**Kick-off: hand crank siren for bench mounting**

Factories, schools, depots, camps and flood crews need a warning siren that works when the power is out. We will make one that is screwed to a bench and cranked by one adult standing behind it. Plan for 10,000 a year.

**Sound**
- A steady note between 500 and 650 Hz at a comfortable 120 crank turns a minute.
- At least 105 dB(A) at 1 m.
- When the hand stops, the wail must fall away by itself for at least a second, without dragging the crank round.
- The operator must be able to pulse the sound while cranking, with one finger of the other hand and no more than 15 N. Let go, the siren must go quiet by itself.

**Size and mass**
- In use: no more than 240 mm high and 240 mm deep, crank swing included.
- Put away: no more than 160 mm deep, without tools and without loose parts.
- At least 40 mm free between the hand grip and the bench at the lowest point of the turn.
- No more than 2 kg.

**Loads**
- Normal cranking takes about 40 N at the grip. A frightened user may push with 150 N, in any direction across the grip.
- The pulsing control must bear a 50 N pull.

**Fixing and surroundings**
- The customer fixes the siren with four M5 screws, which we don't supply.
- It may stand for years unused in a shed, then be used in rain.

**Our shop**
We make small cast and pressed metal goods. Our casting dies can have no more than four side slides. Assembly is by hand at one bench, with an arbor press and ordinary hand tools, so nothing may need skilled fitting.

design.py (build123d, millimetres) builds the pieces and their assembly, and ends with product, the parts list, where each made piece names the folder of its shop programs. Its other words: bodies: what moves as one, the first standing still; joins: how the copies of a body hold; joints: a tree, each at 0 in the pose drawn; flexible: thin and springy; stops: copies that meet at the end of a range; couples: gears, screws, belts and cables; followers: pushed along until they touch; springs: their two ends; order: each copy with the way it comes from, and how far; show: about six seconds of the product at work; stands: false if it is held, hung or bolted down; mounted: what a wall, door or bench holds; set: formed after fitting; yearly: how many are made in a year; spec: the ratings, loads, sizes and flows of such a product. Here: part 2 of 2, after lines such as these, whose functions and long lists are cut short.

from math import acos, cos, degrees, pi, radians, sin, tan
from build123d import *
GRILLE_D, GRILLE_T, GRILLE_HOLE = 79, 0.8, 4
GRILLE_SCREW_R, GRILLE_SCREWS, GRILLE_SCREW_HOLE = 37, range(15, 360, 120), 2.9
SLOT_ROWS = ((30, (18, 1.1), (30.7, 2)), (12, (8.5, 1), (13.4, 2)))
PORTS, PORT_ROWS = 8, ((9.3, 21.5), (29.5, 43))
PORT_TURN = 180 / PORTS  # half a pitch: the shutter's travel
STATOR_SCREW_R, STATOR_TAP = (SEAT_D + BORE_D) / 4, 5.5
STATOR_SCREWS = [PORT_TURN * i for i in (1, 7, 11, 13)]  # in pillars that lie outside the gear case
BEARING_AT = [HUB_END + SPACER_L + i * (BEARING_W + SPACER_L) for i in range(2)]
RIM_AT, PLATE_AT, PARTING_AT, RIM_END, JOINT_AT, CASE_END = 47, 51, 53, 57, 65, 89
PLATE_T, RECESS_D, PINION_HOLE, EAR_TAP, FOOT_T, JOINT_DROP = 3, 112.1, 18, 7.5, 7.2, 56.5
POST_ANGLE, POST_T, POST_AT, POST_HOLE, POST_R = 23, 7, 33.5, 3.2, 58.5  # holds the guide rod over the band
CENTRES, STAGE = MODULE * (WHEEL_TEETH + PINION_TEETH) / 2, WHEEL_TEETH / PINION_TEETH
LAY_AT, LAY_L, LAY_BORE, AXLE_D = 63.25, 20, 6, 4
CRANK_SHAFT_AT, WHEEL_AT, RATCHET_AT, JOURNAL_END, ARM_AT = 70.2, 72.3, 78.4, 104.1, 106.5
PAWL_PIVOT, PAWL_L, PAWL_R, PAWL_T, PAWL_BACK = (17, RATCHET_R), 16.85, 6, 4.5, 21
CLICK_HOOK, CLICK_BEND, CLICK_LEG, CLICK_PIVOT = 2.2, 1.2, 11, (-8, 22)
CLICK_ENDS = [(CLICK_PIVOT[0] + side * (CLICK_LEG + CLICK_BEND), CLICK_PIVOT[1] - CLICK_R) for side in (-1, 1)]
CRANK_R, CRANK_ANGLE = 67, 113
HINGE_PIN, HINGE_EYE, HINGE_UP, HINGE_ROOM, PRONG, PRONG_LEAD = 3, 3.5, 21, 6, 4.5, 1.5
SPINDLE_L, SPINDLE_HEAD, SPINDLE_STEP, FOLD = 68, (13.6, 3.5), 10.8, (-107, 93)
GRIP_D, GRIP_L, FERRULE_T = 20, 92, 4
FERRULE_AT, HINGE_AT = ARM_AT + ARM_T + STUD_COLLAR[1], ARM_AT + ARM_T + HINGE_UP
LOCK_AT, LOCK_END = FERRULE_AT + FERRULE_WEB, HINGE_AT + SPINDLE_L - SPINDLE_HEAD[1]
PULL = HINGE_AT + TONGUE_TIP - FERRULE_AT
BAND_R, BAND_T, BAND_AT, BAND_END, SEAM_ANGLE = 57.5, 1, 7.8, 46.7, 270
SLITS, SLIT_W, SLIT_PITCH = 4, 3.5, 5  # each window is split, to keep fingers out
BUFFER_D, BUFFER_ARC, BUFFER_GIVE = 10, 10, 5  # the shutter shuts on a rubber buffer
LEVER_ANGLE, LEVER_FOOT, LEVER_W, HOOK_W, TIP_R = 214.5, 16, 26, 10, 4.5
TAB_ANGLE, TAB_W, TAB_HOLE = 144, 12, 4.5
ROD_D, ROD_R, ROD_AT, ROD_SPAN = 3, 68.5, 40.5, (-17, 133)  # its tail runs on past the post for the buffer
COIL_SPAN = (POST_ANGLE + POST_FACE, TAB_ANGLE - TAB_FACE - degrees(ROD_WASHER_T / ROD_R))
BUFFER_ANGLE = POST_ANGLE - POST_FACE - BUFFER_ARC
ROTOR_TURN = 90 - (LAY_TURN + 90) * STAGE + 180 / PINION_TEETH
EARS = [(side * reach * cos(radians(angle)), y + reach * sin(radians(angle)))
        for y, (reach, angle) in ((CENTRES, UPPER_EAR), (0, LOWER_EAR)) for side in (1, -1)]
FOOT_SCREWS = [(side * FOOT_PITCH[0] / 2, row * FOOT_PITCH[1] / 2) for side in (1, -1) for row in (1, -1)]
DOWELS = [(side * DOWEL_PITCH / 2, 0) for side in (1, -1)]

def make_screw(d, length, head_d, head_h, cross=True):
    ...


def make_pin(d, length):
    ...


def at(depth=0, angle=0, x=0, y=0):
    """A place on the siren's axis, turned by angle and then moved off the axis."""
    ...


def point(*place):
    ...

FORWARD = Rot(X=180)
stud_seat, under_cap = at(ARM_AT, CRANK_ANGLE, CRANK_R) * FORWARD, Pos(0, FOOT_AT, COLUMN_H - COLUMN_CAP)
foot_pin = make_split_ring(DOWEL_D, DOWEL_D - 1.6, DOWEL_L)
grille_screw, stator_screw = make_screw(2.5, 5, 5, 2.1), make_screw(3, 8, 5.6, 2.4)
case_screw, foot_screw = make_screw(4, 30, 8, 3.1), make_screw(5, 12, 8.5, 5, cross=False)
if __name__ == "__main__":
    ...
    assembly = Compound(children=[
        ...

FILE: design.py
        stud_seat * Pos(Z=1.2) * make_screw(5, 8, 9.5, 2.75, cross=False),  # Crank screw-1
        at(HINGE_AT, CRANK_ANGLE, CRANK_R, 4) * Rot(X=90) * make_pin(HINGE_PIN, 8),  # Hinge pin-1
        at(ROD_AT - ROD_D / 2 - 5, POST_ANGLE, ROD_R) * FORWARD * make_pin(3, -5),  # Set screw-1

        *[at(0, angle, GRILLE_SCREW_R) * FORWARD * grille_screw for angle in GRILLE_SCREWS],  # Grille screw
        *[at(PLATE_AT + PLATE_T, angle, STATOR_SCREW_R) * stator_screw for angle in STATOR_SCREWS],  # Stator screw
        *[at(CASE_END, 0, *xy) * case_screw for xy in EARS],  # Case screw
        *[under_cap * Pos(xy) * FORWARD * foot_screw for xy in FOOT_SCREWS],  # Foot screw
        *[under_cap * Pos(xy) * foot_pin for xy in DOWELS],  # Foot pin
    ])

GREEN, ALLOY, SHEET, STAINLESS = "#3b4b35 paint", "aluminium A380", "steel DC01", "stainless steel 304"
BAR, WIRE, POWDER = "free-cutting steel 11SMnPb30", "cold-heading steel C10C", "sintered steel"
STRONG, SPRINGY = "structural steel S355", "stainless spring steel 301"
FRONT, BACK, BELOW = [0, -1, 0], [0, 1, 0], [0, 0, -1]
MADE = {
    "Pedestal": (ALLOY, GREEN), "Gear case": (ALLOY, GREEN), "Back plate": (ALLOY, GREEN), "Stator": (ALLOY, GREEN),
    "Grille": (STAINLESS, "stainless steel"), "Rotor": (ALLOY, "aluminium"),
    "Rotor shaft": ("steel C45", "blackened steel"), "Spacer": (POWDER, "steel"), "Lay gear": (POWDER, "steel"),
    "Main wheel": (POWDER, "steel"), "Ratchet": (POWDER, "steel"), "Pawl": (POWDER, "steel"), "Pawl pin": (WIRE, "steel"),
    "Pawl spring": ("spring steel", "steel"), "Crank shaft": (BAR, "zinc steel"), "Crank arm": (STRONG, "zinc steel"),
    "Hinge stud": (BAR, "zinc steel"), "Spindle": (WIRE, "zinc steel"), "Ferrule": (BAR, "zinc steel"),
    "Grip spring": ("spring steel", "steel"), "Grip": ("PP", "black plastic"), "Shutter": (STRONG, GREEN),
    "Shutter hoop": (SHEET, GREEN), "Lever": (STRONG, GREEN), "Spring tab": (STRONG, GREEN),
    "Guide rod": (SPRINGY, "stainless steel"), "Outer spacer": (POWDER, "steel"),
}
BOUGHT = {  # every screw is plated and has a DIN 267-28 locking patch, and the bearings are 608-2Z
    "Bearing inner ring": "BEARING 608", "Bearing outer ring": "BEARING 608", "Lock nut": "ISO7040 M6",
    "Hinge pin": "ISO2338 3x8", "Set screw": "ISO4026 M3x5", "Rod washer": "ISO7089 M3", "Shaft screw": "ISO7380 M6x12",
    "Crank screw": "ISO7380 M5x8", "Grille screw": "ISO7045 M2.5x5", "Stator screw": "ISO7045 M3x8",
    "Case screw": "ISO7045 M4x30", "Foot screw": "ISO4762 M5x12",
}


def way(angle):
    return list(at(0, angle).x_axis.direction)


def copies(name, count):
    return [f"{name}-{i + 1}" for i in range(count)]


def put(names, side=None, travel=30, **more):
    return {"put": [names] if isinstance(names, str) else names, **({"from": side, "travel": travel} if side else {}), **more}


def hinge(name, on, moves, place, axis=FRONT, **more):
    return {"name": name, "type": "hinge", "on": on, "moves": moves, "at": place, "axis": axis, **more}


product = {
    "name": "Hand crank siren",
    "yearly": 10000,
    "pieces": {
        **{name: {"folder": name.lower().replace(" ", "_"), "material": material, "finish": finish,
                  **({"set": True} if name == "Pawl pin" else {})} for name, (material, finish) in MADE.items()},
        **{name: {"bought": size} for name, size in BOUGHT.items()},
        "Rotor washer": {"bought": "large washer DIN 9021 M6", "material": "steel", "finish": "zinc steel"},
        "Crank washer": {"bought": "large washer DIN 9021 M5", "material": "steel", "finish": "zinc steel"},
        "Shaft washer": {"bought": "heavy washer DIN 7349 M6", "material": "steel", "finish": "zinc steel"},
        "Thrust washer": {"bought": "oil-filled thrust washer 4x10x1", "material": "sintered bronze", "finish": "bronze"},
        "Lay bush": {"bought": "oil-filled plain bush 4x6x8, E7/r7", "material": "sintered bronze", "finish": "bronze"},
        "Lay axle": {"bought": "hardened and ground pin 4x40, f7", "material": "bearing steel 100Cr6", "finish": "steel"},
        "Foot pin": {"bought": "spring pin ISO 8752 4x10", "material": "spring steel", "finish": "zinc steel"},
        "Buffer": {"bought": "rubber buffer sleeve 10x3x12, 50 Shore A", "material": "rubber EPDM", "finish": "black rubber"},
        "Return spring": {"bought": "stock compression spring 0.6 x 5.5 x 143, 0.15 N/mm", "material": SPRINGY,
                          "finish": "stainless steel"},
        "Key": {"bought": "parallel key DIN 6885 A 2x2x6", "material": "steel", "finish": "steel"},
        **{name: {"bought": size, "material": "spring steel", "finish": "blackened steel", "flexible": True} for name, size in
           (("Circlip", "internal circlip DIN 472 22x1"), ("Wheel circlip", "external circlip DIN 471 12x1"))},
        "Bush": {"bought": "oil-filled flanged bush ISO 2795 15x19x8", "material": "sintered bronze", "finish": "bronze"},
    },

    "bodies": {
        "frame": ["Pedestal-1"],
        "wheel": ["Main wheel-1", *copies("Pawl pin", 2), "Pawl spring-1"],
        "crank": ["Crank shaft-1", "Ratchet-1", "Wheel circlip-1", "Crank arm-1", "Shaft washer-1", "Shaft screw-1",
                  "Hinge stud-1", "Crank washer-1", "Crank screw-1"],
        "pawl": ["Pawl-1"],
        "lay gear": ["Lay gear-1", *copies("Lay bush", 2)],
        "rotor": ["Rotor-1", "Rotor shaft-1", "Key-1", "Rotor washer-1", "Lock nut-1", *copies("Spacer", 2),
                  *copies("Bearing inner ring", 2)],
        "spindle": ["Spindle-1", "Hinge pin-1"],
        "ferrule": ["Ferrule-1", "Grip spring-1"],
        "grip": ["Grip-1"],
        "shutter": ["Shutter-1", "Shutter hoop-1", "Lever-1", *copies("Spring tab", 2), "Rod washer-1"],
    },

    "joins": [
        *[[name, "Shutter-1", "weld"] for name in ("Shutter hoop-1", "Lever-1", *copies("Spring tab", 2))],  # spot welds
        *[[name, "Main wheel-1", "stake"] for name in copies("Pawl pin", 2)],
        *[[name, "Gear case-1", "press"] for name in copies("Bush", 2)],
        *[[name, "Lay gear-1", "press"] for name in copies("Lay bush", 2)],
        *[[name, casting, "press"] for name in copies("Foot pin", 2) for casting in ("Gear case-1", "Pedestal-1")],
        *[[name, "Back plate-1", "press"] for name in ("Lay axle-1", *copies("Bearing outer ring", 2))],
        ["Circlip-1", "Back plate-1", "snap"], ["Wheel circlip-1", "Crank shaft-1", "snap"],
        ["Hinge pin-1", "Spindle-1", "press"], ["Grip-1", "Ferrule-1", "snap"],
    ],
    "joints": [
        hinge("crank", "frame", "wheel", point(WHEEL_AT), holds_by="hand"),
        # The pawl holds one way only: let go, the crank swings back until it hangs down
        hinge("freewheel", "wheel", "crank", point(WHEEL_AT), BACK, holds_by="hand"),
        hinge("pawl", "wheel", "pawl", point(RATCHET_AT, CRANK_ANGLE, *PAWL_PIVOT), range=[-1, 16]),
        hinge("lay gear", "frame", "lay gear", point(LAY_AT, 0, 0, CENTRES)),
        hinge("rotor", "frame", "rotor", point(BEARING_AT[1])),
        hinge("shutter", "frame", "shutter", point(BAND_AT), range=[0, PORT_TURN]),
        hinge("fold", "crank", "spindle", point(HINGE_AT, CRANK_ANGLE, CRANK_R), way(CRANK_ANGLE - 90), range=list(FOLD),
              after={"ferrule.slide": PULL}, holds_by=["Ferrule-1", "Hinge stud-1"]),
        {"name": "ferrule", "type": "turn-slide", "on": "spindle", "moves": "ferrule",
         "at": point(LOCK_AT, CRANK_ANGLE, CRANK_R), "axis": BACK, "range": [0, PULL]},
        hinge("grip", "ferrule", "grip", point(LOCK_AT, CRANK_ANGLE, CRANK_R)),
    ],
    "stops": [
        {"joint": "shutter", "at": 0, "between": ["Spring tab-2", "Buffer-1"]},
        {"joint": "shutter", "at": PORT_TURN, "between": ["Shutter-1", "Back plate-1"]},
        {"joint": "ferrule.slide", "at": 0, "between": ["Ferrule-1", "Hinge stud-1"]},
        {"joint": "ferrule.slide", "at": PULL, "between": ["Ferrule-1", "Spindle-1"]},
        {"joint": "fold", "at": FOLD[0], "between": ["Spindle-1", "Hinge stud-1"]},
        {"joint": "fold", "at": FOLD[1], "between": ["Grip-1", "Shaft screw-1"]},
    ],
    "couples": [
        {"follows": "lay gear", "drive": "crank", "ratio": -STAGE, "between": ["Lay gear-1", "Main wheel-1"]},
        {"follows": "rotor", "drive": "lay gear", "ratio": -STAGE, "between": ["Rotor shaft-1", "Lay gear-1"]},
    ],
    "followers": [{"joint": "pawl", "between": ["Pawl-1", "Ratchet-1"], "toward": -1}],
    "springs": [
        {"copy": "Return spring-1", "from": ["frame", point(ROD_AT, COIL_SPAN[0], ROD_R)],
         "to": ["shutter", point(ROD_AT, COIL_SPAN[1], ROD_R)]},
        {"copy": "Pawl spring-1", "from": ["wheel", point(RATCHET_AT - CLICK_HOOK, CRANK_ANGLE, *CLICK_ENDS[0])],
         "to": ["pawl", point(RATCHET_AT + 1, CRANK_ANGLE, *CLICK_ENDS[1])]},
        {"copy": "Grip spring-1", "from": ["spindle", point(LOCK_END, CRANK_ANGLE, CRANK_R)],
         "to": ["ferrule", point(LOCK_AT, CRANK_ANGLE, CRANK_R)]},
    ],
    "order": [
        {"group": "shutter", "steps": [put("Shutter-1"), put("Shutter hoop-1", FRONT), put("Lever-1", way(LEVER_ANGLE)),
                                       put("Spring tab-1", way(TAB_ANGLE)), put("Spring tab-2", way(0))]},
        {"group": "lay gear", "steps": [put("Lay gear-1"), put("Lay bush-1", FRONT), put("Lay bush-2", BACK)]},
        {"group": "wheel", "steps": [put("Main wheel-1"), put("Pawl-1", BACK), put("Pawl spring-1", BACK),
                                     put(copies("Pawl pin", 2), BACK)]},
        {"group": "case", "steps": [put("Gear case-1"), put("Bush-1", FRONT, 40), put("Bush-2", BACK),
                                    put(copies("Foot pin", 2), BELOW), put("Crank shaft-1", BACK, 50),
                                    put("Ratchet-1", FRONT, 40), put("@wheel", FRONT, 40), put("Wheel circlip-1", FRONT)]},
        # The ferrule is greased inside and out
        {"group": "grip", "steps": [put("Spindle-1"), put("Grip spring-1", FRONT, 80), put("Ferrule-1", FRONT, 60),
                                    put("Hinge stud-1", FRONT, 40),
                                    put("Hinge pin-1", way(CRANK_ANGLE + 90), aside={"Ferrule-1": [0, PULL, 0]}),
                                    put("Grip-1", BACK, 90), put("Crank arm-1", FRONT), put("Crank washer-1", FRONT),
                                    put("Crank screw-1", FRONT)]},
        put("Back plate-1"), put("Lay axle-1", BACK),
        put(["Bearing inner ring-2", "Bearing outer ring-2"], FRONT), put("Rotor shaft-1", BACK, 70),
        put(["Spacer-2", "Outer spacer-1"], FRONT, 40), put(["Bearing inner ring-1", "Bearing outer ring-1"], FRONT, 40),
        put("Circlip-1", FRONT), put("Spacer-1", FRONT),
        put("Key-1", way(ROTOR_TURN), 10), put("Rotor-1", FRONT, 40), put("Rotor washer-1", FRONT), put("Lock nut-1", FRONT),
        # Axle, both meshes, the main wheel's bore and the pawl are packed with 15 g of NLGI 2 lithium grease
        put("Thrust washer-1", BACK, 40), put("@lay gear", BACK, 40), put("Thrust washer-2", BACK),
        put("@case", BACK, 50), put(copies("Case screw", 4), BACK, 40),
        put("@shutter", FRONT, 50), put("Stator-1", FRONT, 60), put(copies("Stator screw", 4), BACK, 70),
        put("Return spring-1", way(90)), put("Rod washer-1", way(COIL_SPAN[1])),
        put("Buffer-1", way(BUFFER_ANGLE + BUFFER_ARC / 2)),
        put("Guide rod-1", BELOW, 50, turn={"at": point(ROD_AT), "axis": FRONT, "angle": 128}), put("Set screw-1", FRONT),
        put("Grille-1", FRONT), put(copies("Grille screw", 3), FRONT),
        put("Pedestal-1", BELOW), put(copies("Foot screw", 4), BELOW, 90),
        put("@grip", BACK), put("Shaft washer-1", BACK), put("Shaft screw-1", BACK),
    ],
    "show": [
        {"move": {"crank": 180}, "seconds": 1},
        {"move": {"crank": 360, "shutter": PORT_TURN}, "seconds": 0.8, "steady": True},
        {"move": {"crank": 900}, "seconds": 2.2, "steady": True},
        {"move": {"crank": 1080, "freewheel": 180}, "seconds": 1.2, "steady": True},
        {"move": {"crank": 1116, "freewheel": 216, "shutter": 0}, "seconds": 0.8},
    ],
    "spec": {
        "size": [None, 205, None], "grams": 1500,
        "work": [{"drive": "crank", "by": "hand", "out": "rotor", "travel": 360 * STAGE**2},
                 {"drive": "shutter", "by": "finger", "out": "shutter", "travel": PORT_TURN}],
        "loads": [{"on": "Grip-1", "newtons": 150, "way": way(CRANK_ANGLE - 90),
                   "at": point(FERRULE_AT + GRIP_L / 2, CRANK_ANGLE, CRANK_R)}, {"joint": "shutter", "newtons": 50}],
        "flows": [{"of": "air", "in": point(GRILLE_T / 2, 0, SLOT_ROWS[0][2][0]),
                   "out": point(sum(PORT_ROWS[1]) / 2, 180 + degrees(SLIT_PITCH / 2 / BAND_R), BAND_R),
                   "open": {"shutter": PORT_TURN}}],  # shut, the band mutes the ports but does not seal them
    },
    "stands": False,
    "mounted": ["Pedestal-1"],
}
